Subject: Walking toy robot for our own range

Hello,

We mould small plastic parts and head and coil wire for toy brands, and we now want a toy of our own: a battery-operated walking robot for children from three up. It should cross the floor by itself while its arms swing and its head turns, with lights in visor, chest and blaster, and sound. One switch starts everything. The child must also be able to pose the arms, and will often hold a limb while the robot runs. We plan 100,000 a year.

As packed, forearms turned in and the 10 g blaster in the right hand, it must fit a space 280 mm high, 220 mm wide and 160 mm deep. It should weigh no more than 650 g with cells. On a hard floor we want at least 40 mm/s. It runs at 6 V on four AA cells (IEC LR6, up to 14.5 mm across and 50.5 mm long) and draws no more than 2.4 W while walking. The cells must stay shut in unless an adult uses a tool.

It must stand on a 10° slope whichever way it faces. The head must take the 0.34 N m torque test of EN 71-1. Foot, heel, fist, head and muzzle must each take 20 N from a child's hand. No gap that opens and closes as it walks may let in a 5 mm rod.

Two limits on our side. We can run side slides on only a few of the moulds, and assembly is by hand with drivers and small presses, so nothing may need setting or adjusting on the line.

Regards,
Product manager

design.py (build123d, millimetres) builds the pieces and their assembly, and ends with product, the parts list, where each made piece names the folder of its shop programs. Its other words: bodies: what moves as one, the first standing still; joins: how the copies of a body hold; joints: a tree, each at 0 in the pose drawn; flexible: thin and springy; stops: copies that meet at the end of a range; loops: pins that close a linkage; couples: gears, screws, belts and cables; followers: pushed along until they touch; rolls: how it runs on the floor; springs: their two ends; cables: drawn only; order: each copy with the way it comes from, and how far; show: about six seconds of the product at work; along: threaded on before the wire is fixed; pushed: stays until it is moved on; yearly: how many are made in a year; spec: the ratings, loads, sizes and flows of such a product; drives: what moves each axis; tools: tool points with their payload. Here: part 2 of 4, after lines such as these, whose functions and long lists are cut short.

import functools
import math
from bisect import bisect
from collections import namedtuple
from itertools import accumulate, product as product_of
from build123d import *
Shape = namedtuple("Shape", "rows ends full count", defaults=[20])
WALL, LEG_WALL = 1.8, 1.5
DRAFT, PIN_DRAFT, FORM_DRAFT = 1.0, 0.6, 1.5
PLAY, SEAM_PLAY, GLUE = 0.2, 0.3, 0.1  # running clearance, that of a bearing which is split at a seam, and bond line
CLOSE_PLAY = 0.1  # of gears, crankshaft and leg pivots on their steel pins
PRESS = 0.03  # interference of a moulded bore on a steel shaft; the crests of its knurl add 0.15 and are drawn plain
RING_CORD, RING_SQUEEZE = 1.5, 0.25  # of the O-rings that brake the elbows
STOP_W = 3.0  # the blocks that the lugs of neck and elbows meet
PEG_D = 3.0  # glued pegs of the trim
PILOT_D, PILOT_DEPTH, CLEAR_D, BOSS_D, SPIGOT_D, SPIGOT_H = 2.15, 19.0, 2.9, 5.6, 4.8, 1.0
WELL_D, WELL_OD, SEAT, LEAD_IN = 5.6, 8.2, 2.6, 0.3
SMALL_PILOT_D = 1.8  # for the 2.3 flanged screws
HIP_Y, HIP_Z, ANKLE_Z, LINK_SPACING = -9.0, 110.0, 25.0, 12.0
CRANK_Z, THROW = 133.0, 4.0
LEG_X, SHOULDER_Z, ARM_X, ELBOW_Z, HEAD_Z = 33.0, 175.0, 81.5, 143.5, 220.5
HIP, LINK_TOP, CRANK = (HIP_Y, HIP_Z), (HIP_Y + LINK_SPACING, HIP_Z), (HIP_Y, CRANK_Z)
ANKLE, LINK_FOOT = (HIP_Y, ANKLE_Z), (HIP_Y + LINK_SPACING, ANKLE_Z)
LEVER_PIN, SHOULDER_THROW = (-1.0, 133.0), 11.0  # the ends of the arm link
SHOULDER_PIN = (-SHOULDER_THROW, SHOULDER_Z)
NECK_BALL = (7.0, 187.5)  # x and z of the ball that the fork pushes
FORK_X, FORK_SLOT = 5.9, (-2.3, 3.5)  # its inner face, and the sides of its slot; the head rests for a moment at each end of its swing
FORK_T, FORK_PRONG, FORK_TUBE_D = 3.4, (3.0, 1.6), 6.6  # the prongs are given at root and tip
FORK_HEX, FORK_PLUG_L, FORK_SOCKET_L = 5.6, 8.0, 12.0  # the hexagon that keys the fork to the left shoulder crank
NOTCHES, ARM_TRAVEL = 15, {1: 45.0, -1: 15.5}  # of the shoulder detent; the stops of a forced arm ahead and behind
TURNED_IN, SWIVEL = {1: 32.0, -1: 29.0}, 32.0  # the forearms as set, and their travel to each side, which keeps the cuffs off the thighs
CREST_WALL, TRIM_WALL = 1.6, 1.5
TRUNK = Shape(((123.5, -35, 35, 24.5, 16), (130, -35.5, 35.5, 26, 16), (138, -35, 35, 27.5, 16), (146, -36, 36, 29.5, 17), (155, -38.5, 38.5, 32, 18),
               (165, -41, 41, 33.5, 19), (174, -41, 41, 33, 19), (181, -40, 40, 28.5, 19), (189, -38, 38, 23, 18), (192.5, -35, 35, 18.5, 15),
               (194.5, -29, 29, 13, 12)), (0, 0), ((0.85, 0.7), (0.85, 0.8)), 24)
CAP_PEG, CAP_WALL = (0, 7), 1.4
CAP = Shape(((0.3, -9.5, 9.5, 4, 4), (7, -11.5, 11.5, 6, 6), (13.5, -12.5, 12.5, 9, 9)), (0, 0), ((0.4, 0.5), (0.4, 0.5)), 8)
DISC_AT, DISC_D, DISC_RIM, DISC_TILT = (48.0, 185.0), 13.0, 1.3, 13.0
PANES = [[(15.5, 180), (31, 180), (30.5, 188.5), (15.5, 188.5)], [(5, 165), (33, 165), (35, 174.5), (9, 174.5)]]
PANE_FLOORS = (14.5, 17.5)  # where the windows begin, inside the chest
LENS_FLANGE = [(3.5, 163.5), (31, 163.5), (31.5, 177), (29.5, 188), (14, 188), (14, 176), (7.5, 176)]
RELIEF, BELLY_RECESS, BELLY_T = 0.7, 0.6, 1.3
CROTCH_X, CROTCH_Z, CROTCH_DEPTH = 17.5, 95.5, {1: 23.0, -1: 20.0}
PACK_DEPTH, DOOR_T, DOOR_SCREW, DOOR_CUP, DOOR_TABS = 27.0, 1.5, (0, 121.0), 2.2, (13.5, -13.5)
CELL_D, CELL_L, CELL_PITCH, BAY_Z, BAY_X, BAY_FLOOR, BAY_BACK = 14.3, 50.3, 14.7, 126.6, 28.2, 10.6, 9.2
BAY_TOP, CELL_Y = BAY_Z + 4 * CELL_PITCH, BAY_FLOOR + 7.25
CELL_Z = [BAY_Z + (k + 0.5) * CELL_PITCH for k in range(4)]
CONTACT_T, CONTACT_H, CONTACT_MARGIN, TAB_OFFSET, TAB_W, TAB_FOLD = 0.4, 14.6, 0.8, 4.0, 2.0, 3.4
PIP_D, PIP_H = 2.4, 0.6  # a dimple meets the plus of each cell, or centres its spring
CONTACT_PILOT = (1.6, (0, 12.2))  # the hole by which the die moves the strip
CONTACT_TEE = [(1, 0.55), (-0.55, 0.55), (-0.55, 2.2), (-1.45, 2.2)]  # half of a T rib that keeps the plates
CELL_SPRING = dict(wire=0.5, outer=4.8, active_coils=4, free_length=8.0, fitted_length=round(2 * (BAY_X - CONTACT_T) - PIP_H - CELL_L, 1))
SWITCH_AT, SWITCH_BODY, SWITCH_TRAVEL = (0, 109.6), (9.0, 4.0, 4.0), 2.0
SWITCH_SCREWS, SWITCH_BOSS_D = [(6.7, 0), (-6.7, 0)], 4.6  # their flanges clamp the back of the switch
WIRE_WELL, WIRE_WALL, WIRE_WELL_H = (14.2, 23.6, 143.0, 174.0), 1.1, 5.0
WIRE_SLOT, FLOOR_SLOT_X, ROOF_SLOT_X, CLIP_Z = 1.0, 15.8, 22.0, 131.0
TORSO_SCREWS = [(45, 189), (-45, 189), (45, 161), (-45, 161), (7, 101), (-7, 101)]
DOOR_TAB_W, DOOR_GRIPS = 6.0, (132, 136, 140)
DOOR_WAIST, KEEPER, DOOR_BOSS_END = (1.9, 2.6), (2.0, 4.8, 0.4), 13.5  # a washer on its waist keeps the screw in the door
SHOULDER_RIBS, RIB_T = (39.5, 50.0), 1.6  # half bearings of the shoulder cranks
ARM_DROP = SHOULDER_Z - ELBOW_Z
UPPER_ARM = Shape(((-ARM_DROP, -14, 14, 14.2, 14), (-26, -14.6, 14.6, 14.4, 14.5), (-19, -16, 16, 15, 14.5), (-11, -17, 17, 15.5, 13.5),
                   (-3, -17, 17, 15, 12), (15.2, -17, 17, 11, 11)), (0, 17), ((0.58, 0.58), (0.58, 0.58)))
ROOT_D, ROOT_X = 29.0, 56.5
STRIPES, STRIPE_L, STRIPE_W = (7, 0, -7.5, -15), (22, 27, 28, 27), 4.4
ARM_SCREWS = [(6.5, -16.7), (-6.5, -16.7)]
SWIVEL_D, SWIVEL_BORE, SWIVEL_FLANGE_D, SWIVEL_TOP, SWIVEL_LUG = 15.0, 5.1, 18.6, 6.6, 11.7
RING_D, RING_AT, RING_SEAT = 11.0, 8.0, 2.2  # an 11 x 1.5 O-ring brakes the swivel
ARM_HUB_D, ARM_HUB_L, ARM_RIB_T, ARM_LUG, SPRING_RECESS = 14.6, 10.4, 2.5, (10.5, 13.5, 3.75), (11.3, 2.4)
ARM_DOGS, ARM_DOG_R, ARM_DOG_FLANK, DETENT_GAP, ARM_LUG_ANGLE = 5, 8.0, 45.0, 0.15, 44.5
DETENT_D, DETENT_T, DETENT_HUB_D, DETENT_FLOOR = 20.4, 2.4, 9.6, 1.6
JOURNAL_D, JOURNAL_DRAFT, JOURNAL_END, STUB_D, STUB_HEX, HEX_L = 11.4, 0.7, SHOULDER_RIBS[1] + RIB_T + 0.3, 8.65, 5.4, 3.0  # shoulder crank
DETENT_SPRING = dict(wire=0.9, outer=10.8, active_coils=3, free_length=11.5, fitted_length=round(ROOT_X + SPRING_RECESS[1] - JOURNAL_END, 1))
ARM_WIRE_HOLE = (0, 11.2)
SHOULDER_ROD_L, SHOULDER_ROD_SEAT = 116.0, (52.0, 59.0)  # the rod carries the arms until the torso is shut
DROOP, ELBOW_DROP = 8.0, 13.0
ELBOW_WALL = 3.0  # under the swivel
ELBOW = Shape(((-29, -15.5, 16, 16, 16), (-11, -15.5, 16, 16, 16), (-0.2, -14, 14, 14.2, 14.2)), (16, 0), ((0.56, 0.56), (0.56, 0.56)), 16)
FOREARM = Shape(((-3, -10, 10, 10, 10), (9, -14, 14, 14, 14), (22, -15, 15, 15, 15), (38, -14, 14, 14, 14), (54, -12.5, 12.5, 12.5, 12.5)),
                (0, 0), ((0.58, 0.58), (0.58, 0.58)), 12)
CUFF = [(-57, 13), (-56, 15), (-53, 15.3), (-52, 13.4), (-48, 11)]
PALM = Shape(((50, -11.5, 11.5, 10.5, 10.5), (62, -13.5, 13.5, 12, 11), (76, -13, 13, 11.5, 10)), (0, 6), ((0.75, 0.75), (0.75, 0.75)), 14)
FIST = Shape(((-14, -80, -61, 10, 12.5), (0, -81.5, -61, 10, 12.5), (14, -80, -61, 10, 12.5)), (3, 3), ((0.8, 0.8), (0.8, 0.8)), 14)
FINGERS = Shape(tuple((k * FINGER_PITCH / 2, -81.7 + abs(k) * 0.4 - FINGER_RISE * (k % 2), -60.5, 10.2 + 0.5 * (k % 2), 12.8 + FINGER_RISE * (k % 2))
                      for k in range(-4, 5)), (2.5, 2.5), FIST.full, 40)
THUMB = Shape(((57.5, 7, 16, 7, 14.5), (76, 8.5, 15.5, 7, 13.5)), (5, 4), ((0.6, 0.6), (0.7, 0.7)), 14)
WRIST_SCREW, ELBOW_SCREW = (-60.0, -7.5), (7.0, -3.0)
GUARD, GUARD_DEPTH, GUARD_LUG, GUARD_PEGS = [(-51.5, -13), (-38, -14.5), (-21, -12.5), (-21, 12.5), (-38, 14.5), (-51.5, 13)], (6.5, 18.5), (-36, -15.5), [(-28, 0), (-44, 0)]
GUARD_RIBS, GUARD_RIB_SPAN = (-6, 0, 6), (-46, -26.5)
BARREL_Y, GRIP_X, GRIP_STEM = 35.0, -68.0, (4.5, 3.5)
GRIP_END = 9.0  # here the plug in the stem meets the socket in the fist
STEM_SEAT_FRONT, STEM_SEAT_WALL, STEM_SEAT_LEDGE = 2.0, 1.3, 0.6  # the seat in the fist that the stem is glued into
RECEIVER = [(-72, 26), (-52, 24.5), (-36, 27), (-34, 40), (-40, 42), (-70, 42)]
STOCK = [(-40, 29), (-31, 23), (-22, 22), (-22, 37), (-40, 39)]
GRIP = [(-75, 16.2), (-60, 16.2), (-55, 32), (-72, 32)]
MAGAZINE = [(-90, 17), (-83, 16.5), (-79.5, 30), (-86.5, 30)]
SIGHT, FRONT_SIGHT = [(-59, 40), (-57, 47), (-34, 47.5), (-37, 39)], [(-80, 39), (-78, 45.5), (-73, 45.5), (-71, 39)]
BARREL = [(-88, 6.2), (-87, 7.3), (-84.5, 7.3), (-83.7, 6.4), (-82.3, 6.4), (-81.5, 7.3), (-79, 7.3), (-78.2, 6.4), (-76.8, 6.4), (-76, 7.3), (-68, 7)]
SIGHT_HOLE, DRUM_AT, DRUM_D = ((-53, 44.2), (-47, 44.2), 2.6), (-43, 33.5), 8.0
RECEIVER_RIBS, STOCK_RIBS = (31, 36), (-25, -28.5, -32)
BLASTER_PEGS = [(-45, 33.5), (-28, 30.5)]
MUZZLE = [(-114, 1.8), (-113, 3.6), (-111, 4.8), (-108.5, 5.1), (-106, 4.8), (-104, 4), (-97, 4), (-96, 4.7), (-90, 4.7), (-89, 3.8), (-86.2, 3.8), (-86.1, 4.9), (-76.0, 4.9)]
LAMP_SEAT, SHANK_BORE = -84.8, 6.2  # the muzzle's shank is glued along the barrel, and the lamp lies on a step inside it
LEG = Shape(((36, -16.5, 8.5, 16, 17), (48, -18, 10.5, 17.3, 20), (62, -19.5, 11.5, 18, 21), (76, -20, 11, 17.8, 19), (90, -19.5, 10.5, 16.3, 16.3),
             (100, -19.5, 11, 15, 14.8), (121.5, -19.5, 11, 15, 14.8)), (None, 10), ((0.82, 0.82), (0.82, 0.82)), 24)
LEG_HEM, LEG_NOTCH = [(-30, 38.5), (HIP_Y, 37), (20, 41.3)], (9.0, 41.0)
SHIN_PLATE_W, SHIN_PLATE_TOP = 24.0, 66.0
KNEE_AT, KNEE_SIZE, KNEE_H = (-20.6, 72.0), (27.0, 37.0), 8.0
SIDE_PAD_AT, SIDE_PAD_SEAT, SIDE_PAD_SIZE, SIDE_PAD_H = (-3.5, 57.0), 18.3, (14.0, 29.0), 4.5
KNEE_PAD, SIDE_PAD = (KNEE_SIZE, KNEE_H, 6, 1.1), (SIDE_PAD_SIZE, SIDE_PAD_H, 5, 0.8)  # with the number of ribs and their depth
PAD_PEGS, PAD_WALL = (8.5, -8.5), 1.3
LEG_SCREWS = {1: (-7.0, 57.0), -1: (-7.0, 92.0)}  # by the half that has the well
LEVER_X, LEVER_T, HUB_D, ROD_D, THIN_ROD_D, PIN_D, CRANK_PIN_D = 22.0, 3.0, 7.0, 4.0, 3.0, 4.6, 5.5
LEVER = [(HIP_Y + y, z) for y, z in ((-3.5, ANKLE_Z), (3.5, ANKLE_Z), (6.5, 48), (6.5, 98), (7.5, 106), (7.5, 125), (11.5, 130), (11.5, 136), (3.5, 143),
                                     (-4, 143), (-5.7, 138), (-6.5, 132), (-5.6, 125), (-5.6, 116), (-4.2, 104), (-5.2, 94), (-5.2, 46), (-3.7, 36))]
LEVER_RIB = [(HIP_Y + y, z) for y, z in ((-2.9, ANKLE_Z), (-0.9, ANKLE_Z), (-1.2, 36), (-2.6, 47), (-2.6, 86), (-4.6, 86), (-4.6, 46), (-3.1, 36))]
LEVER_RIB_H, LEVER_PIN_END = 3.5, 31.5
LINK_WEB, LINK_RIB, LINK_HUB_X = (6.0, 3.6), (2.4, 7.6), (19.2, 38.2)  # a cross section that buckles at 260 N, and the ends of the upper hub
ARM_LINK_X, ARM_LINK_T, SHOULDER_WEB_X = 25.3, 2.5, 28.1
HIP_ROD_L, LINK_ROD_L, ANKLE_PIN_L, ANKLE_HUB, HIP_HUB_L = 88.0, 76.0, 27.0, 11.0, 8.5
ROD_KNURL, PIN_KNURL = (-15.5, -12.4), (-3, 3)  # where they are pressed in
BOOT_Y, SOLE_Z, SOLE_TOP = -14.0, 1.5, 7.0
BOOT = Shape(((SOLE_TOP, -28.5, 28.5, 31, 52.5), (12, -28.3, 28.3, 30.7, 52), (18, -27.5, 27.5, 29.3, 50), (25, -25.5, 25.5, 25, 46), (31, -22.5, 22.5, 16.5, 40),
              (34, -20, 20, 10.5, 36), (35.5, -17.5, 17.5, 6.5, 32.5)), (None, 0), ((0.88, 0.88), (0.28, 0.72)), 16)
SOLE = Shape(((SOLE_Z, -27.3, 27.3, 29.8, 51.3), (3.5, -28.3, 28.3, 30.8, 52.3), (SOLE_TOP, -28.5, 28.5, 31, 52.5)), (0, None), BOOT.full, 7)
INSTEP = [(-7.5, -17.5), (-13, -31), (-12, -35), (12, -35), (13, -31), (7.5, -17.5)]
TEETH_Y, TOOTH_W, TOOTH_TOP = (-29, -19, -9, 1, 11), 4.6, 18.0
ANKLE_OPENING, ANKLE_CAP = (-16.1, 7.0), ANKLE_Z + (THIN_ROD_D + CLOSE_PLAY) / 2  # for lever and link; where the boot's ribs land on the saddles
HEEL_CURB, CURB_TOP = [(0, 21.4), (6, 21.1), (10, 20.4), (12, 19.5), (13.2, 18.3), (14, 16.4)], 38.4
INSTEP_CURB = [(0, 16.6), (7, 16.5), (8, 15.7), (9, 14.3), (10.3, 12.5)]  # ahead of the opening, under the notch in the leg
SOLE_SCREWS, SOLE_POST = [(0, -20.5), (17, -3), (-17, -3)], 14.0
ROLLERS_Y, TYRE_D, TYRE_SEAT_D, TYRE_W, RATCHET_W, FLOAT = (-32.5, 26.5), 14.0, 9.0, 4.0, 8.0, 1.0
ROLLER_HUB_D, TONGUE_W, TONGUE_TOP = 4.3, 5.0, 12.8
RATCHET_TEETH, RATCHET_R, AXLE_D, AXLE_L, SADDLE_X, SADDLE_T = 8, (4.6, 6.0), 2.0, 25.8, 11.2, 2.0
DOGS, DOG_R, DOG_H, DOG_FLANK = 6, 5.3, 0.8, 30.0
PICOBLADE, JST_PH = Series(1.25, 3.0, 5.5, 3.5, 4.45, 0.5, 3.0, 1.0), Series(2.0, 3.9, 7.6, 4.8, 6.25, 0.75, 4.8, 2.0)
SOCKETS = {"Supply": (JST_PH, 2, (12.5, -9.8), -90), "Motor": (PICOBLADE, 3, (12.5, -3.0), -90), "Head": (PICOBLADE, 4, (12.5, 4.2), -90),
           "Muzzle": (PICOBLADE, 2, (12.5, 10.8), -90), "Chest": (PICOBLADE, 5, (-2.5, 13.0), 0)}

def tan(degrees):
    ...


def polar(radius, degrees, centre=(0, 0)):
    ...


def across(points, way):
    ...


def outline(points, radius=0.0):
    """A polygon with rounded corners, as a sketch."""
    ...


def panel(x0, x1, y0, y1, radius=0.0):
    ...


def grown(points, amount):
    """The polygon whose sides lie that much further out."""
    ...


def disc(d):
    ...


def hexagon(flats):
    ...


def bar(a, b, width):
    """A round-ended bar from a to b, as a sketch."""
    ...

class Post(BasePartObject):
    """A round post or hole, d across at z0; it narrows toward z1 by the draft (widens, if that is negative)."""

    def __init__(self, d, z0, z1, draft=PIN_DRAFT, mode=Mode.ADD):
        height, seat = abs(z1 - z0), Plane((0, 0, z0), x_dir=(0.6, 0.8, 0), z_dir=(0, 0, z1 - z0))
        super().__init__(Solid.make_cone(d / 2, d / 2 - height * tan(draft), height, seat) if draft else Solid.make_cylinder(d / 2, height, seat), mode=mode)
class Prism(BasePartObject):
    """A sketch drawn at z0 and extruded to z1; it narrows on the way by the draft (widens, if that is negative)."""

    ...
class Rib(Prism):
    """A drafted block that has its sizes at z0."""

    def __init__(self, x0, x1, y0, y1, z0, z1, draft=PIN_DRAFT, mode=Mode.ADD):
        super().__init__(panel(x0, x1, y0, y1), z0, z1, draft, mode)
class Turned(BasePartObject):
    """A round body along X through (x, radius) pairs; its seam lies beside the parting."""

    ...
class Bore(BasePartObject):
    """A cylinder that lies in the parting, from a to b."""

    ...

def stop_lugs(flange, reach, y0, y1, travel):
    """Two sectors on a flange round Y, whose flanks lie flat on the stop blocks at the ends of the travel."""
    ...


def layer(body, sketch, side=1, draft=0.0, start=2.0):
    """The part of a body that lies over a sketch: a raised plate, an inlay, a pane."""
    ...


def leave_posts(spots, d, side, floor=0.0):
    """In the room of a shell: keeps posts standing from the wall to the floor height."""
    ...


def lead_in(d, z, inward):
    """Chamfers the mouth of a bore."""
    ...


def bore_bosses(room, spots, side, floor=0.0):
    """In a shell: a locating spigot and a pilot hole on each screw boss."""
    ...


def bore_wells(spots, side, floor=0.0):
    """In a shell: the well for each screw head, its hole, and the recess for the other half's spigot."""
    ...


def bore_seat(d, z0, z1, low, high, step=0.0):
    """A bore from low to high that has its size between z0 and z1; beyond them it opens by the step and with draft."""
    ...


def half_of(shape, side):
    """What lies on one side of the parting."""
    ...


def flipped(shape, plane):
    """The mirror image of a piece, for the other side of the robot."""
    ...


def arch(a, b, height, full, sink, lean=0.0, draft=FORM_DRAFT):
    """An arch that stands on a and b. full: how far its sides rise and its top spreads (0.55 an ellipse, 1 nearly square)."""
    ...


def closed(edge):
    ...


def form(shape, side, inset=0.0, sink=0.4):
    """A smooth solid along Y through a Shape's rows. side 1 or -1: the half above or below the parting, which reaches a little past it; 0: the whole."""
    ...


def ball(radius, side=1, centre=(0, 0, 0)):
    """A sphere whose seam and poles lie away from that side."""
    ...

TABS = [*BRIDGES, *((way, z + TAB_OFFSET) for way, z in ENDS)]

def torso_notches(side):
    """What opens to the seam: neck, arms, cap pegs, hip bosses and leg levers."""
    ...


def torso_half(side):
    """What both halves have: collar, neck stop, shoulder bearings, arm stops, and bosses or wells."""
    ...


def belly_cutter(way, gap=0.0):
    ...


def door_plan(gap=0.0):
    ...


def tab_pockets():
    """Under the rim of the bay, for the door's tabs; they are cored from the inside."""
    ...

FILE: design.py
def wire_well():
    """The walls round the slack of the supply leads, and the clip on their way to the switch; they stand on the back of the bay."""
    (x0, x1, low, high), top = WIRE_WELL, WIRE_WELL_H - BAY_BACK
    with BuildSketch() as plan:
        add(panel(x0, x1 + WIRE_WALL, low - WIRE_WALL, high + WIRE_WALL))
        add(panel(x0 - 1, x1, low, high), mode=Mode.SUBTRACT)
        add(panel(x0, 2 * FLOOR_SLOT_X - x0, CLIP_Z - 1, CLIP_Z + 1))
    with BuildPart() as well:
        Prism(plan.sketch, top, -BAY_BACK - 0.5, -0.5)
        for x, y0, y1 in ((FLOOR_SLOT_X, CLIP_Z - 2, low + 1), (ROOF_SLOT_X, high - 1, high + 2)):
            Rib(x - WIRE_SLOT / 2, x + WIRE_SLOT / 2, y0, y1, -BAY_BACK, top + 1, -0.5, Mode.SUBTRACT)
    return well.part


def make_torso_back():
    """With the battery bay, the wire well, the seat of the switch and the screw wells."""
    outside, hollow = torso_half(-1)
    wall, ledge = WALL - CROTCH_DEPTH[-1], DOOR_T - PACK_DEPTH
    with BuildPart() as room:
        add(hollow)
        Rib(-BAY_X - 1.9, BAY_X + 1.9, BAY_Z - WALL, BAY_TOP + WALL, -BAY_BACK, -40, -PIN_DRAFT, Mode.SUBTRACT)
        leave_posts([DOOR_SCREW], BOSS_D, -1, -DOOR_BOSS_END)
        Rib(-9, 9, 115, BAY_Z, ledge + DOOR_CUP + 1.6, -40, 0, Mode.SUBTRACT)
        add(wire_well(), mode=Mode.SUBTRACT)
        with BuildPart(mode=Mode.SUBTRACT):
            with Locations(SWITCH_AT):
                w, h, back = SWITCH_BODY[0] / 2 + GLUE, SWITCH_BODY[1] / 2 + GLUE, wall + SWITCH_BODY[2]
                Rib(-w - 1.5, w + 1.5, -h - 1.1, h + 1.1, wall + 2.8, wall - 1, -DRAFT)
                with Locations(*SWITCH_SCREWS):
                    Post(SWITCH_BOSS_D, back, wall - 1, -DRAFT)
                Rib(-w, w, -h, h, back + 1, wall - 2, 0, Mode.SUBTRACT)
    with BuildPart() as bay:
        Rib(-BAY_X, BAY_X, BAY_Z, BAY_TOP, -BAY_FLOOR, -PACK_DEPTH - 1, -0.5)
        for k in (1, 2, 3):  # ridges between the cells
            Rib(-20, 20, BAY_Z + k * CELL_PITCH - 0.55, BAY_Z + k * CELL_PITCH + 0.55, -BAY_FLOOR - 4.3, -BAY_BACK, -DRAFT, Mode.SUBTRACT)
        tee = [*CONTACT_TEE, *((u, -v) for u, v in reversed(CONTACT_TEE))]
        for way, ks in ((1, (0, 1, 3, 4)), (-1, (0, 2, 4))):
            for y in (BAY_Z + k * CELL_PITCH for k in ks):
                Prism(outline([(way * (BAY_X + u), y + v) for u, v in tee]), ledge + 1.5, -BAY_BACK, -0.5, Mode.SUBTRACT)
    with BuildPart() as shell:
        add(outside)
        add(room.part, mode=Mode.SUBTRACT)
        add(bay.part, mode=Mode.SUBTRACT)
        Prism(door_plan(0.15), ledge, -PACK_DEPTH - 1, 0, Mode.SUBTRACT)
        add(tab_pockets(), mode=Mode.SUBTRACT)
        with Locations(DOOR_SCREW):
            Post(WELL_OD + PLAY, ledge + DOOR_CUP, ledge - 1, -DRAFT, Mode.SUBTRACT)
            Post(KEEPER[1] + 0.3, ledge + DOOR_CUP + KEEPER[2] + PLAY, ledge, 0, Mode.SUBTRACT)
            Post(PILOT_D, ledge, 0.5 - DOOR_BOSS_END, 0, Mode.SUBTRACT)
        for way, y in TABS:  # slots for the tabs of the contact plates
            Rib(*sorted((way * (BAY_X - 1.1), way * BAY_X)), y - TAB_W / 2 - PLAY, y + TAB_W / 2 + PLAY, 1 - BAY_BACK, -BAY_FLOOR, 0, Mode.SUBTRACT)
        with Locations(SWITCH_AT):
            Rib(-1.5 - SWITCH_TRAVEL / 2, 1.5 + SWITCH_TRAVEL / 2, -1.4, 1.4, wall + 1, wall - 3, 0, Mode.SUBTRACT)
            with Locations(*SWITCH_SCREWS):
                Post(SMALL_PILOT_D, back + 1, wall - 0.6, 0, Mode.SUBTRACT)
        bore_wells(TORSO_SCREWS, -1)
        add(torso_notches(-1), mode=Mode.SUBTRACT)
    return shell.part


def make_battery_door():
    """Z = 0 is the face that lies on the ledge of the bay."""
    with BuildPart() as door:
        Prism(door_plan(), 0, -DOOR_T)
        for x in DOOR_TABS:
            Rib(x - DOOR_TAB_W / 2, x + DOOR_TAB_W / 2, BAY_TOP - 2, BAY_TOP + 3, 0, 1.3, 5)
        for y in CELL_Z:  # ribs that hold the cells down
            Prism(bar((-18, y), (18, y), 1.4), 0, 0.3)
        for y in DOOR_GRIPS:
            Prism(bar((-10, y), (10, y), 1.8), -DOOR_T, -DOOR_T - 0.5, 10)
        with Locations(DOOR_SCREW):
            Post(WELL_OD, 0, DOOR_CUP, DRAFT)
            Post(WELL_D, DOOR_CUP - 1.4, -DOOR_T - 1, -DRAFT, Mode.SUBTRACT)
            Post(CLEAR_D, 0, DOOR_CUP, 0, Mode.SUBTRACT)
    return door.part


@functools.cache
def make_belly_panel_left():
    with BuildPart() as plate:
        add(belly_cutter(1, 0.15))
        add(form(TRUNK, 1, BELLY_RECESS - GLUE - BELLY_T), mode=Mode.INTERSECT)
        add(form(TRUNK, 1, BELLY_RECESS - GLUE, 1.2), mode=Mode.SUBTRACT)
        Rib(0, 50, 120, 160, GLUE, -5, 0, Mode.SUBTRACT)
    return plate.part


def make_belly_panel_right():
    return flipped(make_belly_panel_left(), Plane.YZ)


def pane_hollows(wall, inset):
    with BuildSketch() as plan:
        add([outline(grown(pane, -wall), 0.8) for pane in PANES])
    return layer(form(TRUNK, 1, inset), plan.sketch, draft=PIN_DRAFT, start=10)


@functools.cache
def make_chest_lens_left():
    """Two panes on one flange."""
    with BuildPart() as behind:
        add(form(TRUNK, 1, WALL + GLUE + 1.2))
        add(pane_hollows(1.4, 1.2))
    with BuildPart() as lens:
        for pane, floor in zip(PANES, PANE_FLOORS):
            add(layer(form(TRUNK, 1, -0.3), outline(grown(pane, -GLUE / 2), 0.8), draft=PIN_DRAFT, start=floor - 5))
        add(layer(form(TRUNK, 1, WALL + GLUE), outline(LENS_FLANGE, 1), start=7))
        add(behind.part, mode=Mode.SUBTRACT)
    return lens.part


def make_chest_lens_right():
    return flipped(make_chest_lens_left(), Plane.YZ)


def make_shoulder_cap():
    with BuildPart() as room:
        add(form(CAP, 1, CAP_WALL))
        with Locations(CAP_PEG):
            Post(PEG_D, 0, 12, -PIN_DRAFT, Mode.SUBTRACT)
    with BuildPart() as cap:
        add(half_of(form(CAP, 1), 1))
        add(room.part, mode=Mode.SUBTRACT)
        with Locations(CAP_PEG):
            Post(PEG_D, 0, -2.2)
    return cap.part


def make_shoulder_disc():
    with BuildPart() as button:
        Post(DISC_D, 0, DISC_RIM, 0)
        Post(DISC_D, DISC_RIM, DISC_RIM + 0.7, 45)
        Post(7.2, DISC_RIM - 0.1, DISC_RIM + 1, -45, Mode.SUBTRACT)
        add(layer(ball(3.6, 1, (0, 0, -1.2)), disc(6.6), start=0.5))
    return button.part


TAB_DROP = BAY_FLOOR - BAY_BACK + 0.05 + CONTACT_T  # through the floor of the bay
TAB_AT = {1: TAB_OFFSET, 2: 0}


def contact_outline(cells, tab=TAB_DROP + TAB_FOLD - 1.6 * CONTACT_T):
    """Corners of a contact plate over one cell or two, with its tab laid flat."""
    half, x0, x1 = cells * CELL_PITCH / 2 - CONTACT_MARGIN, TAB_AT[cells] - TAB_W / 2, TAB_AT[cells] + TAB_W / 2
    return [(-half, 0), (x0, 0), (x0, -tab), (x1, -tab), (x1, 0), (half, 0), (half, CONTACT_H), (-half, CONTACT_H)]


def contact_pips(cells):
    return [((k - (cells - 1) / 2) * CELL_PITCH, CELL_Y - BAY_FLOOR) for k in range(cells)]


def contact_plate(cells, folded=True):
    """The tab is folded over behind the floor of the bay and keeps the plate; on the end plates it takes the wire."""
    corners, bend = contact_outline(cells), 2 * CONTACT_T
    with BuildPart() as plate:
        Prism(outline(corners, CONTACT_T), 0, CONTACT_T)
        with Locations(*contact_pips(cells)):
            Post(PIP_D + 2 * PIP_H, CONTACT_T, CONTACT_T + PIP_H, 45)
            Post(PIP_D + 2 * PIP_H, 0, PIP_H, 45, Mode.SUBTRACT)
        with Locations(CONTACT_PILOT[1]):
            Post(CONTACT_PILOT[0], 0, CONTACT_T, 0, Mode.SUBTRACT)
        if folded:
            Rib(-20, 20, -10, bend - TAB_DROP, -1, 1, 0, Mode.SUBTRACT)
            with BuildSketch(Plane.YZ.offset(TAB_AT[cells])):
                add(panel(-TAB_DROP, 5, 0, 9, bend))
                add(panel(CONTACT_T - TAB_DROP, 6, CONTACT_T, 10, bend - CONTACT_T), mode=Mode.SUBTRACT)
                add(panel(-TAB_DROP, bend - TAB_DROP, 0, TAB_FOLD), mode=Mode.INTERSECT)
            extrude(amount=TAB_W / 2, both=True)
    return plate.part


def make_bridge_contact():
    return contact_plate(2)


def make_end_contact():
    return contact_plate(1)


def coil(wire, outer, fitted_length, **_):
    with BuildPart() as spring:
        Post(outer, 0, fitted_length, 0)
        Post(outer - 2 * wire, 0, fitted_length, 0, Mode.SUBTRACT)
    return spring.part


def make_cell_spring():
    return coil(**CELL_SPRING)


# ---------------------------------------------------------------- arms

ROOT_END = ROOT_X - ARM_X  # the end wall of the arm's root
FOREARM_AXIS = Pos(0, -ELBOW_DROP) * Rot(0, 0, DROOP)
DETENT_AT = ROOT_X + ARM_HUB_L + DETENT_GAP - SHOULDER_WEB_X  # along the shoulder crank
ARM_LINK_EYES = [(0, 0), (0, math.dist(LEVER_PIN, SHOULDER_PIN))]


def plug_width(series, poles):
    return (poles - 1) * series.pitch + series.ends


def on_forearm(spot):
    return tuple((FOREARM_AXIS * Pos(*spot)).position)[:2]


FOREARM_SCREWS = [on_forearm(WRIST_SCREW), on_forearm(ELBOW_SCREW)]


@functools.cache
def upper_arm_body(side, inset=0.0):
    with BuildPart() as body:
        add(form(UPPER_ARM, side, inset))
        if side < 0:
            Post(ROOT_D - 2 * inset, 0.2, ROOT_END + inset, DRAFT)
    return body.part


def swivel_socket():
    with BuildPart() as socket:
        Bore(SWIVEL_D, (0, -ARM_DROP - 1), (0, -ARM_DROP + WALL + 0.4))
        Bore(RING_D + GLUE + 2 * (RING_CORD - RING_SQUEEZE), (0, -ARM_DROP + RING_AT - RING_SEAT), (0, -ARM_DROP + RING_AT + RING_SEAT))
    return socket.part


def leave_swivel_seat(side):
    """In the room of an upper arm half: the rib round the O-ring, and the block that the forearm's lugs meet."""
    ring = RING_AT - ARM_DROP
    Rib(-20, 20, ring - RING_SEAT / 2, ring + RING_SEAT / 2, -side * 2, side * 20, -PIN_DRAFT, Mode.SUBTRACT)
    Rib(-STOP_W / 2, STOP_W / 2, -ARM_DROP, ring, side * (SWIVEL_FLANGE_D / 2 + SEAM_PLAY), side * 20, -0.5, Mode.SUBTRACT)


def make_upper_arm_outer():
    with BuildPart() as room:
        add(upper_arm_body(1, WALL))
        leave_posts(ARM_SCREWS, BOSS_D, 1)
        leave_swivel_seat(1)
    with BuildPart() as grooves:
        with BuildSketch(Plane.XY.offset(5)):
            for y, length in zip(STRIPES, STRIPE_L):
                with Locations((0, y)):
                    Ellipse(length / 2, STRIPE_W / 2)
        extrude(amount=20)
        add(form(UPPER_ARM, 1, 0.6), mode=Mode.SUBTRACT)
    with BuildPart() as shell:
        add(half_of(upper_arm_body(1), 1))
        add(grooves.part, mode=Mode.SUBTRACT)
        add(room.part, mode=Mode.SUBTRACT)
        bore_bosses(upper_arm_body(1, WALL), ARM_SCREWS, 1)
        add(swivel_socket(), mode=Mode.SUBTRACT)
    return shell.part


def arm_dog(z, height):
    Rib(ARM_DOG_R - 1.4, ARM_DOG_R + 1.4, -1.2, 1.2, z, z + height, ARM_DOG_FLANK)


def make_upper_arm_inner():
    """With the round root that enters the shoulder."""
    top, (inner, outer, height) = ROOT_END + ARM_HUB_L, ARM_LUG
    with BuildPart() as room:
        add(upper_arm_body(-1, WALL))
        leave_posts(ARM_SCREWS, WELL_OD, -1)
        leave_swivel_seat(-1)
        Post(ARM_HUB_D, top, ROOT_END, -PIN_DRAFT, Mode.SUBTRACT)
        with PolarLocations(0, ARM_DOGS, 270):
            Rib(5, ROOT_D / 2 - 1.3, -ARM_RIB_T / 2, ARM_RIB_T / 2, top, ROOT_END, -0.5, Mode.SUBTRACT)
    with BuildPart() as lug:
        Post(2 * outer, ROOT_END, ROOT_END - height, PIN_DRAFT)
        Post(2 * inner, ROOT_END, ROOT_END - height, -PIN_DRAFT, Mode.SUBTRACT)
        Prism(outline([(0, 0), polar(30, 270 - ARM_LUG_ANGLE), polar(30, 270 + ARM_LUG_ANGLE)]), ROOT_END, ROOT_END - height, 0.5, Mode.INTERSECT)
    with BuildPart() as shell:
        add(half_of(upper_arm_body(-1), -1))
        add(room.part, mode=Mode.SUBTRACT)
        add(lug.part)
        with PolarLocations(0, ARM_DOGS, 270):
            arm_dog(top, DOG_H)
        bore_seat(STUB_D - 2 * (ROOT_X + ARM_HUB_L - 1 - JOURNAL_END) * tan(0.5) + PLAY, top - 1, top, ROOT_END, top)
        Post(SPRING_RECESS[0], ROOT_END + SPRING_RECESS[1], ROOT_END, -DRAFT, Mode.SUBTRACT)
        with Locations(ARM_WIRE_HOLE):
            Post(2.2, ROOT_END - 1, ROOT_END + WALL + 1, 0, Mode.SUBTRACT)
        bore_wells(ARM_SCREWS, -1)
        add(swivel_socket(), mode=Mode.SUBTRACT)
    return shell.part


def make_detent():
    """A disc with a ring of notches, screwed onto the hexagon of the shoulder crank. Z = 0 is its notched face."""
    with BuildPart() as notches:
        with PolarLocations(0, NOTCHES, 270):
            arm_dog(-DETENT_GAP, DOG_H + 0.2)
    with BuildPart() as detent:
        Post(DETENT_D, 0, DETENT_T, 0)
        Post(DETENT_HUB_D, DETENT_T, HEX_L + DETENT_FLOOR, DRAFT)
        add(notches.part, mode=Mode.SUBTRACT)
        Prism(hexagon(STUB_HEX + GLUE), 0, HEX_L, 0.5, Mode.SUBTRACT)
        Post(CLEAR_D, HEX_L, HEX_L + DETENT_FLOOR, 0, Mode.SUBTRACT)
    return detent.part


def make_detent_spring():
    return coil(**DETENT_SPRING)


def make_shoulder_crank():
    """Z = 0 is the inner face of its web. The same piece serves both sides."""
    collar, journal = (x - SHOULDER_WEB_X for x in (SHOULDER_RIBS[0] - SEAM_PLAY, JOURNAL_END))
    pin, pin_end, end = (-SHOULDER_THROW, 0), ARM_LINK_X - PLAY - SHOULDER_WEB_X, DETENT_AT + HEX_L
    seat, floor = (x - SHOULDER_WEB_X for x in SHOULDER_ROD_SEAT)
    with BuildPart() as crank:
        Prism(bar((0, 0), pin, PIN_D + 3.6), 0, ARM_LINK_T, DRAFT)
        Post(JOURNAL_D + 2.2, 0, collar, DRAFT)
        chamfer(crank.faces().sort_by(Axis.Z)[-1].edges(), 0.4)
        Post(JOURNAL_D, collar, journal, JOURNAL_DRAFT)
        Post(STUB_D, journal, DETENT_AT - GLUE, 0.5)
        Prism(hexagon(STUB_HEX), DETENT_AT - GLUE, end, 0.5)
        Prism(hexagon(FORK_HEX - PRESS), 0, FORK_SOCKET_L, 0.5, Mode.SUBTRACT)
        Prism(hexagon(FORK_HEX + 2 * LEAD_IN), 0, LEAD_IN + 0.1, 45, Mode.SUBTRACT)
        Post(THIN_ROD_D + 1.4, FORK_SOCKET_L, seat, 2.5, Mode.SUBTRACT)
        Post(THIN_ROD_D + SEAM_PLAY, seat, floor, 0, Mode.SUBTRACT)
        Post(PILOT_D, end, end - 9.4, PIN_DRAFT, Mode.SUBTRACT)
        lead_in(PILOT_D, end, -1)
        with Locations(pin):
            Post(PIN_D, 0, pin_end, 0)
            Post(SMALL_PILOT_D, pin_end, ARM_LINK_T, 0, Mode.SUBTRACT)
    return crank.part


def make_neck_fork():
    """Runs on the shoulder rod; its hexagon is pressed into the left shoulder crank, up to the end of its tube. Z = 0 is the fork's inner face."""
    rise, (front, back), (root, tip), plug = NECK_BALL[1] - SHOULDER_Z, FORK_SLOT, FORK_PRONG, SHOULDER_WEB_X - FORK_X
    nose, top, fork_foot = plug + FORK_PLUG_L, rise + 1.6, rise - 4.5
    with BuildPart() as fork:
        with BuildSketch():
            Circle(FORK_TUBE_D / 2 + 0.25)
            add(outline([(-2.6, 0), (2.6, 0), (back + root, fork_foot), (back + tip, top), (front - tip, top), (front - root, fork_foot)], 0.8))
            add(panel(front, back, fork_foot + 1, rise + 8, 1.5), mode=Mode.SUBTRACT)
        extrude(amount=FORK_T)
        Post(FORK_TUBE_D, plug, FORK_T, -0.5)
        Prism(hexagon(FORK_HEX), plug, nose, 0.5)
        bore_seat(THIN_ROD_D + PLAY, 0, 6, 0, nose)
        lead_in(THIN_ROD_D + PLAY, 0, 1)
    return fork.part


def make_arm_link():
    """From the leg lever's pin up to the shoulder crank's."""
    with BuildPart() as link:
        with BuildSketch():
            add(bar(*ARM_LINK_EYES, 4.5))
            with Locations(*ARM_LINK_EYES):
                Circle(PIN_D / 2 + 2)
                Circle((PIN_D + PLAY) / 2, mode=Mode.SUBTRACT)
        extrude(amount=ARM_LINK_T)
        with Locations(*ARM_LINK_EYES):
            lead_in(PIN_D + PLAY, 0, 1)
            lead_in(PIN_D + PLAY, ARM_LINK_T, -1)
    return link.part


@functools.cache
def forearm_body(side, inset=0.0):
    """Elbow, forearm, cuff and fist of the left arm."""
    ahead = FOREARM_AXIS * Rot(0, 0, 90)
    with BuildPart() as body:
        add(form(ELBOW, side, inset))
        add(ahead * form(FOREARM, side, inset, 0.55))
        add(ahead * form(PALM, side, inset, 0.7))
        add(FOREARM_AXIS * (form(FIST, side, inset, 0.85) if inset else form(FINGERS, side, 0, 0.85)))
        add(ahead * form(THUMB, side, inset, 1.0))
        if not inset:
            with Locations(FOREARM_AXIS):
                Turned(CUFF)
        with Locations(Rot(0, 0, 90)):  # the swivel's neck, flange and spigot
            r, flange, spigot, under = (SWIVEL_D - SEAM_PLAY) / 2, SWIVEL_FLANGE_D / 2, (RING_D + GLUE) / 2, WALL + 0.1
            Turned([(-4, r - 1.5 * inset), (SWIVEL_TOP - inset - 0.2, r - 1.5 * inset), (SWIVEL_TOP - inset, 2)] if inset else
                   [(-3, r), (under, r), (under + 0.1, flange), (SWIVEL_TOP, flange), (SWIVEL_TOP + 0.1, spigot),
                    (RING_AT + 1, spigot), (RING_AT + 1.3, spigot - LEAD_IN), (RING_AT + 1.4, 2)])
        if not inset:
            add(stop_lugs(flange, SWIVEL_LUG, under + 0.1, SWIVEL_TOP, SWIVEL))
    return body.part


@functools.cache
def forearm_notches(grip):
    """The open top of the swivel, and in the right fist the hole for the blaster's stem."""
    with BuildPart() as notches:
        Bore(SWIVEL_BORE, (0, 0), (0, RING_AT + 2))
        if grip:
            w, h = GRIP_STEM[0] + GLUE, GRIP_STEM[1] + GLUE
            with Locations(FOREARM_AXIS * Pos(GRIP_X, GRIP_END) * Rot(-90, 0, 0)):
                Prism(outline([(w + 0.1, 0), (w, h), (-w, h), (-w - 0.1, 0), (-w, -h), (w, -h)]), 0, 9)
    return notches.part


@functools.cache
def forearm_half(side):
    with BuildPart() as room:
        add(forearm_body(side, WALL))
        leave_posts(FOREARM_SCREWS, BOSS_D if side > 0 else WELL_OD, side)
        with BuildPart(mode=Mode.SUBTRACT):
            Rib(-20, 20, -ELBOW_WALL, 0, -side * 2, side * 20, -PIN_DRAFT)
            Bore(SWIVEL_D - 6, (0, -5), (0, 1), Mode.SUBTRACT)
    with BuildPart() as shell:
        add(half_of(forearm_body(side), side))
        add(room.part, mode=Mode.SUBTRACT)
        if side > 0:
            bore_bosses(forearm_body(side, WALL), FOREARM_SCREWS, side)
        else:
            bore_wells(FOREARM_SCREWS, side)
    return shell.part


def socket_cradle(side):
    """In the right fist: ribs that hold the socket of the muzzle's lamp, with a ledge under its ends."""
    half, foot = plug_width(*SOCKETS["Muzzle"][:2]) / 2 + GLUE / 2, GRIP_END - PICOBLADE.depth - GLUE
    with BuildPart() as cradle:
        with Locations(FOREARM_AXIS * Pos(GRIP_X, 0)):
            for way in (1, -1):
                Prism(outline(across([(half, GRIP_END - 1), (half, foot), (1.2, foot), (1.2, foot - 1.3), (half + 1.3, foot - 1.3), (half + 1.3, GRIP_END - 1)], way)),
                      0, side * (PICOBLADE.height + GLUE) / 2)
            Rib(-half - 1.3, half + 1.3, foot - 1.3, GRIP_END - 1, side * (PICOBLADE.height + GLUE) / 2, side * 20, -PIN_DRAFT)
            Rib(-half, half, foot, GRIP_END, 0, side * 20, PIN_DRAFT, Mode.SUBTRACT)
            Rib(-0.7, 0.7, foot - 1, GRIP_END - 1, side * (PICOBLADE.height + GLUE) / 2, side * 20, -PIN_DRAFT)
        add(forearm_body(side, WALL / 2), mode=Mode.INTERSECT)
    return cradle.part


def stem_seat(side):
    """In the right fist: walls and a floor round the blaster's stem, cored out beside a rib that carries its flat side."""
    w, half = GRIP_STEM[0] + GLUE, (plug_width(*SOCKETS["Muzzle"][:2]) + GLUE) / 2
    with BuildPart() as seat:
        with Locations(FOREARM_AXIS * Pos(GRIP_X, GRIP_END)):
            Rib(-w - STEM_SEAT_FRONT, w + STEM_SEAT_WALL, -STEM_SEAT_WALL, 10, 0, side * 20, -PIN_DRAFT)
            Rib(-half, half, -2 * STEM_SEAT_WALL, 1, 0, side * (PICOBLADE.height + GLUE) / 2, 0, Mode.SUBTRACT)
            for way in (1, -1):
                Rib(*sorted((way * STEM_SEAT_WALL / 2, way * (w - GLUE))), STEM_SEAT_LEDGE, 12, 0, side * 20, PIN_DRAFT, Mode.SUBTRACT)
        add(forearm_body(side, WALL / 2), mode=Mode.INTERSECT)
    return seat.part


def forearm_shell(side, right):
    with BuildPart() as shell:
        add(forearm_half(side))
        if right:
            add(socket_cradle(side))
            add(stem_seat(side))
        add(forearm_notches(right), mode=Mode.SUBTRACT)
        if right:
            mirror(about=Plane.XY, mode=Mode.REPLACE)
        elif side > 0:
            with Locations(*map(on_forearm, GUARD_PEGS)):
                Post(PEG_D + GLUE, 8, 20, 0, Mode.SUBTRACT)
    return shell.part


def make_left_forearm_outer():
    return forearm_shell(1, False)


def make_left_forearm_inner():
    return forearm_shell(-1, False)


def make_right_forearm_outer():
    return forearm_shell(1, True)


def make_right_forearm_inner():
    return forearm_shell(-1, True)


def guard_body(inset=0.0):
    with BuildPart() as body:
        Prism(outline(grown(GUARD, -inset), 2.5 - inset), GUARD_DEPTH[0] - inset, GUARD_DEPTH[1] - inset, 2 * DRAFT)
    return body.part


def lug_hollow(more=0.0):
    with BuildPart() as hollow:
        Prism(bar(GUARD_LUG, (GUARD_LUG[0], GUARD_LUG[1] + 5), 4 + 2 * more), GUARD_DEPTH[0] - 1, GUARD_DEPTH[1] - 4.6 + more, 2 * DRAFT)
    return hollow.part

def guard_saddle():
    return Rot(0, 0, 90) * form(FOREARM, 1, -2 * GLUE, 0.55)


def make_forearm_guard():
    with BuildPart() as guard:
        add(guard_body())
        chamfer(guard.faces().sort_by(Axis.Z)[-1].edges(), 0.8)
        for y in GUARD_RIBS:
            Prism(bar(*((x, y) for x in GUARD_RIB_SPAN), 2.6), GUARD_DEPTH[1] - 0.5, GUARD_DEPTH[1] + 0.8, 10)
        with Locations(GUARD_LUG):
            Post(7, GUARD_DEPTH[0], GUARD_DEPTH[1] - 3, 2 * DRAFT)
        add(lug_hollow(), mode=Mode.SUBTRACT)
        add(guard_body(TRIM_WALL), mode=Mode.SUBTRACT)
        add(guard_saddle(), mode=Mode.SUBTRACT)
        with Locations(*GUARD_PEGS):
            Post(PEG_D - 0.05, 11.5, GUARD_DEPTH[1] - 1, -0.5)
    return guard.part


@functools.cache
def blaster_body(inset=0.0):
    """The half above the parting, with the stem that is glued into the fist; the end of the stem holds the plug."""
    w, h = GRIP_STEM
    with BuildPart() as body:
        Prism(outline(grown(RECEIVER, -inset), 2.5 - inset), -0.5 - inset / 4, 7.8 - inset, 4)
        Prism(outline(grown(STOCK, -inset), 2 - inset), -0.6 - inset / 4, 4.6 - inset, 4)
        Prism(outline(grown(GRIP, -inset), 2.2 - inset), -0.7 - inset / 4, 5.6 - inset, 4)
        Rib(GRIP_X - w + inset, GRIP_X + w - inset, GRIP_END + 1.5 * inset, 22, -0.8 - inset / 4, h - inset, DRAFT)
        with Locations((0, BARREL_Y)):
            Turned([(BARREL[0][0] + inset, 6.4 - inset), (BARREL[0][0] + inset + 0.1, 6.5 - inset), (-66, 6.5 - inset)] if inset else BARREL)
    return body.part


def blaster_notches():
    with BuildPart() as notches:
        Bore(2 * MUZZLE[-3][1] + GLUE, (BARREL[0][0] - 1, BARREL_Y), (BARREL[0][0] + 3, BARREL_Y))
        half, height = plug_width(*SOCKETS["Muzzle"][:2]) / 2 + GLUE / 2, (PICOBLADE.height + GLUE) / 2
        Rib(GRIP_X - half, GRIP_X + half, GRIP_END - 1, GRIP_END + PICOBLADE.grip, -1, height, 0)
        Rib(GRIP_X - 1.3, GRIP_X + 1.3, GRIP_END - 1, GRIP_END + 3, -1, 1, 0)
    return notches.part


@functools.cache
def blaster_half():
    with BuildPart() as room:
        add(blaster_body(TRIM_WALL))
        leave_posts(BLASTER_PEGS, 3.9, 1)
    with BuildPart() as outside:
        add(blaster_body())
        Prism(outline(MAGAZINE, 1.2), -0.9, 2.8, 4)
        Prism(outline(FRONT_SIGHT, 1), -0.9, 2.2, 4)
        Prism(outline(SIGHT, 1.5), -0.9, 2.8, 4)
        Prism(bar(*SIGHT_HOLE), -1, 4, 0, Mode.SUBTRACT)
        for y in RECEIVER_RIBS:
            Prism(bar((-66, y), (-52, y), 2.6), 7, 8.7, 10)
        with Locations(DRUM_AT):
            Post(DRUM_D, 7, 8.9, 20)
        for x in STOCK_RIBS:
            Prism(bar((x, 27.5), (x, 35), 1.8), 4, 5.3, 10)
    with BuildPart() as shell:
        add(half_of(outside.part, 1))
        add(room.part, mode=Mode.SUBTRACT)
        add(blaster_notches(), mode=Mode.SUBTRACT)
    return shell.part


def make_blaster_left():
    with BuildPart() as shell:
        add(blaster_half())
        with Locations(*BLASTER_PEGS):
            Post(2, 0, -2.2, 0)
    return shell.part


def make_blaster_right():
    with BuildPart() as shell:
        add(blaster_half())
        with Locations(*BLASTER_PEGS):
            Post(2 + GLUE, 0, 2.8, 0, Mode.SUBTRACT)
        mirror(about=Plane.XY, mode=Mode.REPLACE)
    return shell.part


def muzzle_bore():
    """Takes a 5 mm lamp."""
    with BuildPart() as bore:
        with Locations(Rot(0, 90, 0)):
            Post(5.25, LAMP_SEAT, MUZZLE[0][0] + 2.2, 0.5)
            Post(SHANK_BORE, LAMP_SEAT, MUZZLE[-1][0] + 0.01, -0.5)
    return bore.part


def make_muzzle():
    with BuildPart() as muzzle:
        Turned(MUZZLE)
        add(muzzle_bore(), mode=Mode.SUBTRACT)
    return muzzle.part


# ---------------------------------------------------------------- legs

LEVER_FACE = {-1: LEVER_X - LEG_X, 1: LEVER_X + LEVER_T - LEG_X}  # where each half of the leg meets the lever


def knee_seat(side, inset):
    """The flat oval on which the knee pad lies."""
    (x, y), (w, h) = KNEE_AT, KNEE_SIZE
    return Solid.make_loft([closed(arch((at, y - h / 2 - more), (at, y + h / 2 + more), side * (w / 2 + more), (0.552, 0.552), 0.6 + inset / 4, lean))
                            for at, more, lean in ((x + inset, 0.3 - inset, -tan(PIN_DRAFT)), (x + 8, 1.5 - inset, 0))])


def leg_trim(side):
    """What is cut from the foot of a leg half."""
    with BuildPart() as trim:
        Prism(outline([*LEG_HEM, (20, 25), (-30, 25)]), -side * 3, side * 30, -DRAFT)
    return trim.part


@functools.cache
def leg_body(side, inset=0.0):
    with BuildPart() as body:
        add(form(LEG, side, inset))
        add(knee_seat(side, inset))
    return body.part


@functools.cache
def leg_notches(side):
    """What opens to the seam: the notch over the instep, the holes for the knee pad, and the way for the lever."""
    with BuildPart() as notches:
        with Locations(Pos(-24, 0) * Rot(0, 90, 0)):
            w, top = LEG_NOTCH
            Prism(outline([(w + 2, 36), (w - 1.5, top), (0, top + 0.2), (1.5 - w, top), (-w - 2, 36)]), 0, 12)
        for y in PAD_PEGS:
            Bore(PEG_D + GLUE, (KNEE_AT[0] - 1, KNEE_AT[1] + y), (KNEE_AT[0] + 3, KNEE_AT[1] + y))
        if side < 0:
            Rib(HIP_Y - 6, HIP_Y + 8.2, HIP_Z + 3, 125, -20, 1, -PIN_DRAFT)
    return notches.part


@functools.cache
def leg_half(side):
    """A half of the left leg: 1 the outer, -1 the inner."""
    face, well, boss = LEVER_FACE[side], [LEG_SCREWS[side]], [LEG_SCREWS[-side]]
    with BuildPart() as room:
        add(leg_body(side, LEG_WALL))
        if side > 0:
            leave_posts([HIP], HUB_D + 0.8, side, 2)
            # a rib that keeps the levelling link on its rod
            Rib(HIP_Y, LINK_TOP[0] + 9, HIP_Z - 0.7, HIP_Z + 0.7, LINK_HUB_X[1] + 0.3 - LEG_X, 30, -PIN_DRAFT, Mode.SUBTRACT)
        leave_posts(well, WELL_OD, side, face)
        leave_posts(boss, BOSS_D, side, face)
    with BuildPart() as plate:  # the raised front of the shin
        add(form(LEG, side, -RELIEF))
        Rib(-30, HIP_Y - 2, 30, SHIN_PLATE_TOP, 0, side * SHIN_PLATE_W / 2, DRAFT, Mode.INTERSECT)
    with BuildPart() as shell:
        add([half_of(leg_body(side), side), plate.part])
        if side > 0:
            with BuildSketch(Plane.XY.offset(12)):
                with Locations(SIDE_PAD_AT):
                    Ellipse(SIDE_PAD_SIZE[0] / 2 + 0.7, SIDE_PAD_SIZE[1] / 2 + 0.7)
            extrude(amount=SIDE_PAD_SEAT - 12)
        add(room.part, mode=Mode.SUBTRACT)
        if side > 0:  # well and boss reach across the seam to the lever
            for spots, d in ((well, WELL_OD), (boss, BOSS_D)):
                with Locations(*spots):
                    Post(d, face, 0, -PIN_DRAFT)
            with Locations(HIP):  # a socket for the end of the hip rod
                Post(ROD_D + 0.35, 2, HIP_ROD_L / 2 - LEG_X + 0.5, PIN_DRAFT, Mode.SUBTRACT)
            with Locations(*((SIDE_PAD_AT[0], SIDE_PAD_AT[1] + y) for y in PAD_PEGS)):
                Post(PEG_D + GLUE, 10, 25, 0, Mode.SUBTRACT)
        else:
            with Locations(HIP):
                Post(HUB_D + 0.6, -8, -25, 0, Mode.SUBTRACT)
            # a slot that holds the hub of the levelling link in line with its rod
            Prism(bar((LINK_TOP[0] - 0.1, HIP_Z - 2.4), (LINK_TOP[0] - 0.1, HIP_Z + 2.4), HUB_D + 0.5), -3, -25, 0, Mode.SUBTRACT)
        bore_wells(well, side, face)
        bore_bosses(leg_body(side, LEG_WALL), boss, side, face)
        add(leg_trim(side), mode=Mode.SUBTRACT)
        add(leg_notches(side), mode=Mode.SUBTRACT)
    return shell.part


def make_left_leg_outer():
    return leg_half(1)


def make_left_leg_inner():
    return leg_half(-1)


def make_right_leg_outer():
    return flipped(leg_half(1), Plane.XY)


def make_right_leg_inner():
    return flipped(leg_half(-1), Plane.XY)


def pad_shape(size, height, ribs=0, groove=0.0):
    """An oval dome, with ribs across it."""
    (w, h), steps = size, max(2 * ribs, 1)
    sections = tuple((h * (k / steps - 0.5), -w / 2, w / 2, height - groove * (1 - k % 2), height) for k in range(steps + 1))
    return Shape(sections, (h / 2, h / 2), ((0.55, 0.55), (0.55, 0.55)), 56 if ribs else 16)


def pad(size, height, ribs, groove):
    with BuildPart() as room:
        add(form(pad_shape(size, height - groove), 1, PAD_WALL))
        leave_posts([(0, y) for y in PAD_PEGS], PEG_D, 1)
    with BuildPart() as shell:
        add(half_of(form(pad_shape(size, height, ribs, groove), 1), 1))
        add(room.part, mode=Mode.SUBTRACT)
        with Locations(*((0, y) for y in PAD_PEGS)):
            Post(PEG_D, 0, -2.4)
    return shell.part


def make_knee_pad():
    return pad(*KNEE_PAD)


def make_side_pad():
    return pad(*SIDE_PAD)


@functools.cache
def make_left_leg_lever():
    """Z = 0 is its inner face. The crank's slot and the arm link's pin are above the hip."""
    reach = THROW + 0.3
    with BuildPart() as lever:
        Prism(outline(LEVER, 1.5), 0, LEVER_T, DRAFT)
        Prism(outline(LEVER_RIB), LEVER_T, LEVER_T + LEVER_RIB_H, DRAFT)
        Prism(bar((HIP_Y, CRANK_Z - reach), (HIP_Y, CRANK_Z + reach), CRANK_PIN_D + PLAY), 0, LEVER_T, 0, Mode.SUBTRACT)
        with Locations(HIP):
            Post(HUB_D + 0.8, LEVER_T, HIP_HUB_L)
            bore_seat(ROD_D + CLOSE_PLAY, 0, 4, 0, HIP_HUB_L)
            lead_in(ROD_D + CLOSE_PLAY, 0, 1)
        with Locations(ANKLE):
            Post(HUB_D + 0.6, 0, LEVER_T, DRAFT)
            Post(HUB_D - 0.4, LEVER_T, 2 * ANKLE_HUB)
            bore_seat(THIN_ROD_D - PRESS, *(ANKLE_HUB + z for z in PIN_KNURL), 0, 2 * ANKLE_HUB, 0.7)
        with Locations(LEVER_PIN):
            Post(PIN_D, LEVER_T, LEVER_PIN_END - LEVER_X, 0.5)
            Post(SMALL_PILOT_D, LEVER_PIN_END - LEVER_X, LEVER_T, PIN_DRAFT, Mode.SUBTRACT)  # cored
        for side, spot in LEG_SCREWS.items():
            top, under = (LEVER_T, 0) if side > 0 else (0, LEVER_T)
            with Locations(spot):
                Post(SPIGOT_D, top, top + side * SPIGOT_H, DRAFT)
                Post(SPIGOT_D + 0.1, under + side * SPIGOT_H, under - side * 0.1, -2 * DRAFT, Mode.SUBTRACT)
                Post(CLEAR_D, -2, 5, 0, Mode.SUBTRACT)
    return lever.part


def make_right_leg_lever():
    return flipped(make_left_leg_lever(), Plane.XY)


def make_levelling_link():
    """The second side of the leg's parallelogram, from its ankle pin upward. The long end of the upper hub reaches into the slot of the inner leg half."""
    top, (inner, outer) = (0, HIP_Z - ANKLE_Z), (x - LEG_X for x in LINK_HUB_X)
    with BuildPart() as link:
        for way in (1, -1):
            Prism(bar((0, 0), top, LINK_WEB[0]), 0, way * LINK_WEB[1] / 2)
            Prism(bar((0, 0), top, LINK_RIB[0]), 0, way * LINK_RIB[1] / 2, DRAFT)
            Post(HUB_D - 0.4, 0, way * ANKLE_HUB)
        bore_seat(THIN_ROD_D - PRESS, *PIN_KNURL, -ANKLE_HUB, ANKLE_HUB, 0.7)
        with Locations(top):
            for end in (inner, outer):
                Post(HUB_D, 0, end, 0.5)
            bore_seat(ROD_D + CLOSE_PLAY, -3, outer, inner, outer)
            Post(ROD_D + 1.2, inner, inner + 1.2, 25, Mode.SUBTRACT)  # a funnel for the rod
    return link.part


# ---------------------------------------------------------------- feet (Z up)

UPRIGHT = Pos(0, BOOT_Y) * Plane.XZ.location
AXLE_Z = TYRE_D / 2


def boot_body(inset=0.0):
    return UPRIGHT * form(BOOT, 0, inset)


def along_x(sketch, x0, x1, mode=Mode.ADD):
    """A sketch in y and z, extruded across the foot."""
    with Locations(Plane.YZ.location):
        Prism(sketch, x0, x1, 0, mode)


@functools.cache
def tooth_cutters(gap=0.0, back=0.0):
    """The notches in the sides of the boot, which the sole's teeth fill."""
    with BuildPart() as cutters:
        for y in TEETH_Y:
            w, side = TOOTH_W / 2 - gap, Axis((0, y + (TOOTH_W / 2 if y > BOOT_Y else -TOOTH_W / 2), TOOTH_TOP - 1), (1, 0, 0))
            inner = max(point.X for point, _ in boot_body().find_intersection_points(side)) - 1.3 - back
            profile = outline([(y - w - 0.4, 2.5), (y + w + 0.4, 2.5), (y + w - 0.1, TOOTH_TOP - gap), (y - w + 0.1, TOOTH_TOP - gap)], 1.7)
            for way in (1, -1):
                with BuildPart():
                    along_x(profile, way * (inner - 1), way * 32)
                    Rib(*sorted((way * inner, way * 40)), y - 6, y + 6, TOOTH_TOP + 1, 0, -PIN_DRAFT, Mode.INTERSECT)
    return cutters.part


@functools.cache
def boot_notches():
    with BuildPart() as notches:
        add(tooth_cutters(0, 1.6))
        Rib(-TONGUE_W / 2 - GLUE, TONGUE_W / 2 + GLUE, -47, -41.5, TONGUE_TOP + PLAY, SOLE_TOP - 1, -DRAFT)  # for the toe ornament's tongue
    return notches.part


def make_boot():
    with BuildPart() as room:
        add(boot_body(WALL))
        leave_posts(SOLE_SCREWS, BOSS_D, 1, SOLE_POST)
        for way in (1, -1):  # ribs that keep the ankle pins and carry the roller axles
            x0, x1 = sorted((way * (SADDLE_X + 0.3), way * (SADDLE_X + SADDLE_T - 0.1)))
            Rib(x0, x1, HIP_Y - 3, LINK_FOOT[0] + 3, ANKLE_CAP, 40, -0.5, Mode.SUBTRACT)
            for y in ROLLERS_Y:
                Rib(x0, x1, y - FLOAT - 3, y + 3, AXLE_Z + AXLE_D / 2 + GLUE, 40, -0.5, Mode.SUBTRACT)
    with BuildPart() as curbs:
        for profile, y0, y1 in ((HEEL_CURB, 1, 20), (INSTEP_CURB, -17.9, -16.3)):
            with BuildPart():
                with Locations((0, *ANKLE)):
                    Turned([*((-x, r) for x, r in profile[:0:-1]), *profile])
                Rib(-20, 20, y0, y1, 30, CURB_TOP, DRAFT, Mode.INTERSECT)
    with BuildPart() as shell:
        add([boot_body(), curbs.part])
        add(layer(boot_body(-1.3), outline(INSTEP, 2), start=20))
        add(room.part, mode=Mode.SUBTRACT)
        Prism(panel(-SADDLE_X - 0.1, SADDLE_X + 0.1, *ANKLE_OPENING, 1), 30, 41, 0, Mode.SUBTRACT)
        Prism(panel(-LINK_WEB[1] / 2 - 0.4, LINK_WEB[1] / 2 + 0.4, 0, ANKLE_OPENING[1] + 2), 41, 30, PIN_DRAFT, Mode.SUBTRACT)  # for the link's swing
        bore_bosses(boot_body(WALL), SOLE_SCREWS, 1, SOLE_POST)
        add(boot_notches(), mode=Mode.SUBTRACT)
    return shell.part


def pawl_rooms():
    """Under each pawl lip; they are cored from below."""
    with BuildPart() as rooms:
        for y in ROLLERS_Y:
            Rib(-RATCHET_W / 2, RATCHET_W / 2, y - FLOAT - AXLE_Z - 0.2, y - 5, AXLE_Z, 0, -DRAFT)
    return rooms.part


def make_sole():
    """With the teeth that show in the boot's sides."""
    floor = SOLE_Z + WALL
    with BuildPart() as room:
        add(UPRIGHT * form(SOLE, 0, WALL))
        add(tooth_cutters(GLUE), mode=Mode.SUBTRACT)
    with BuildPart() as teeth:
        add(tooth_cutters(GLUE))
        add(boot_body(-0.25), mode=Mode.INTERSECT)
        Rib(-40, 40, -60, 40, SOLE_TOP, 0, 0, Mode.SUBTRACT)
    with BuildPart() as sole:
        add(UPRIGHT * form(SOLE, 0))
        add(room.part, mode=Mode.SUBTRACT)
        add(teeth.part)
        for way in (1, -1):
            x0, x1 = sorted((way * (SADDLE_X + 0.05), way * (SADDLE_X + SADDLE_T)))
            Rib(x0, x1, HIP_Y - 3.6, LINK_FOOT[0] + 3.6, ANKLE_CAP, floor - 0.5, -0.5)
            for y in ROLLERS_Y:
                Rib(x0, x1, y - FLOAT - 3, y + 2.6, AXLE_Z + AXLE_D / 2, floor - 0.5, -0.5)
        for y, z in (ANKLE, LINK_FOOT):
            along_x(bar((y, z), (y, z + 6), THIN_ROD_D + CLOSE_PLAY), -15, 15, Mode.SUBTRACT)
        for y in ROLLERS_Y:
            along_x(panel(y - FLOAT - AXLE_D / 2, y + AXLE_D / 2 + GLUE, AXLE_Z - AXLE_D / 2 - SEAM_PLAY, 12, 0.5), -15, 15, Mode.SUBTRACT)
            Rib(-2.5, 2.5, y - FLOAT - AXLE_Z - 1.6, y - RATCHET_R[1] - PLAY, AXLE_Z + 1.3, floor - 0.5, -DRAFT)
            Prism(panel(-RATCHET_W / 2 - TYRE_W - 0.6, RATCHET_W / 2 + TYRE_W + 0.6, y - FLOAT - 6.5, y + 6.5, 1), 0, floor, 0, Mode.SUBTRACT)
        add(pawl_rooms(), mode=Mode.SUBTRACT)
        with Locations(*SOLE_SCREWS):
            Post(WELL_OD, SOLE_POST, floor - 0.5, -PIN_DRAFT)
        bore_wells(SOLE_SCREWS, -1, SOLE_POST)
    return sole.part
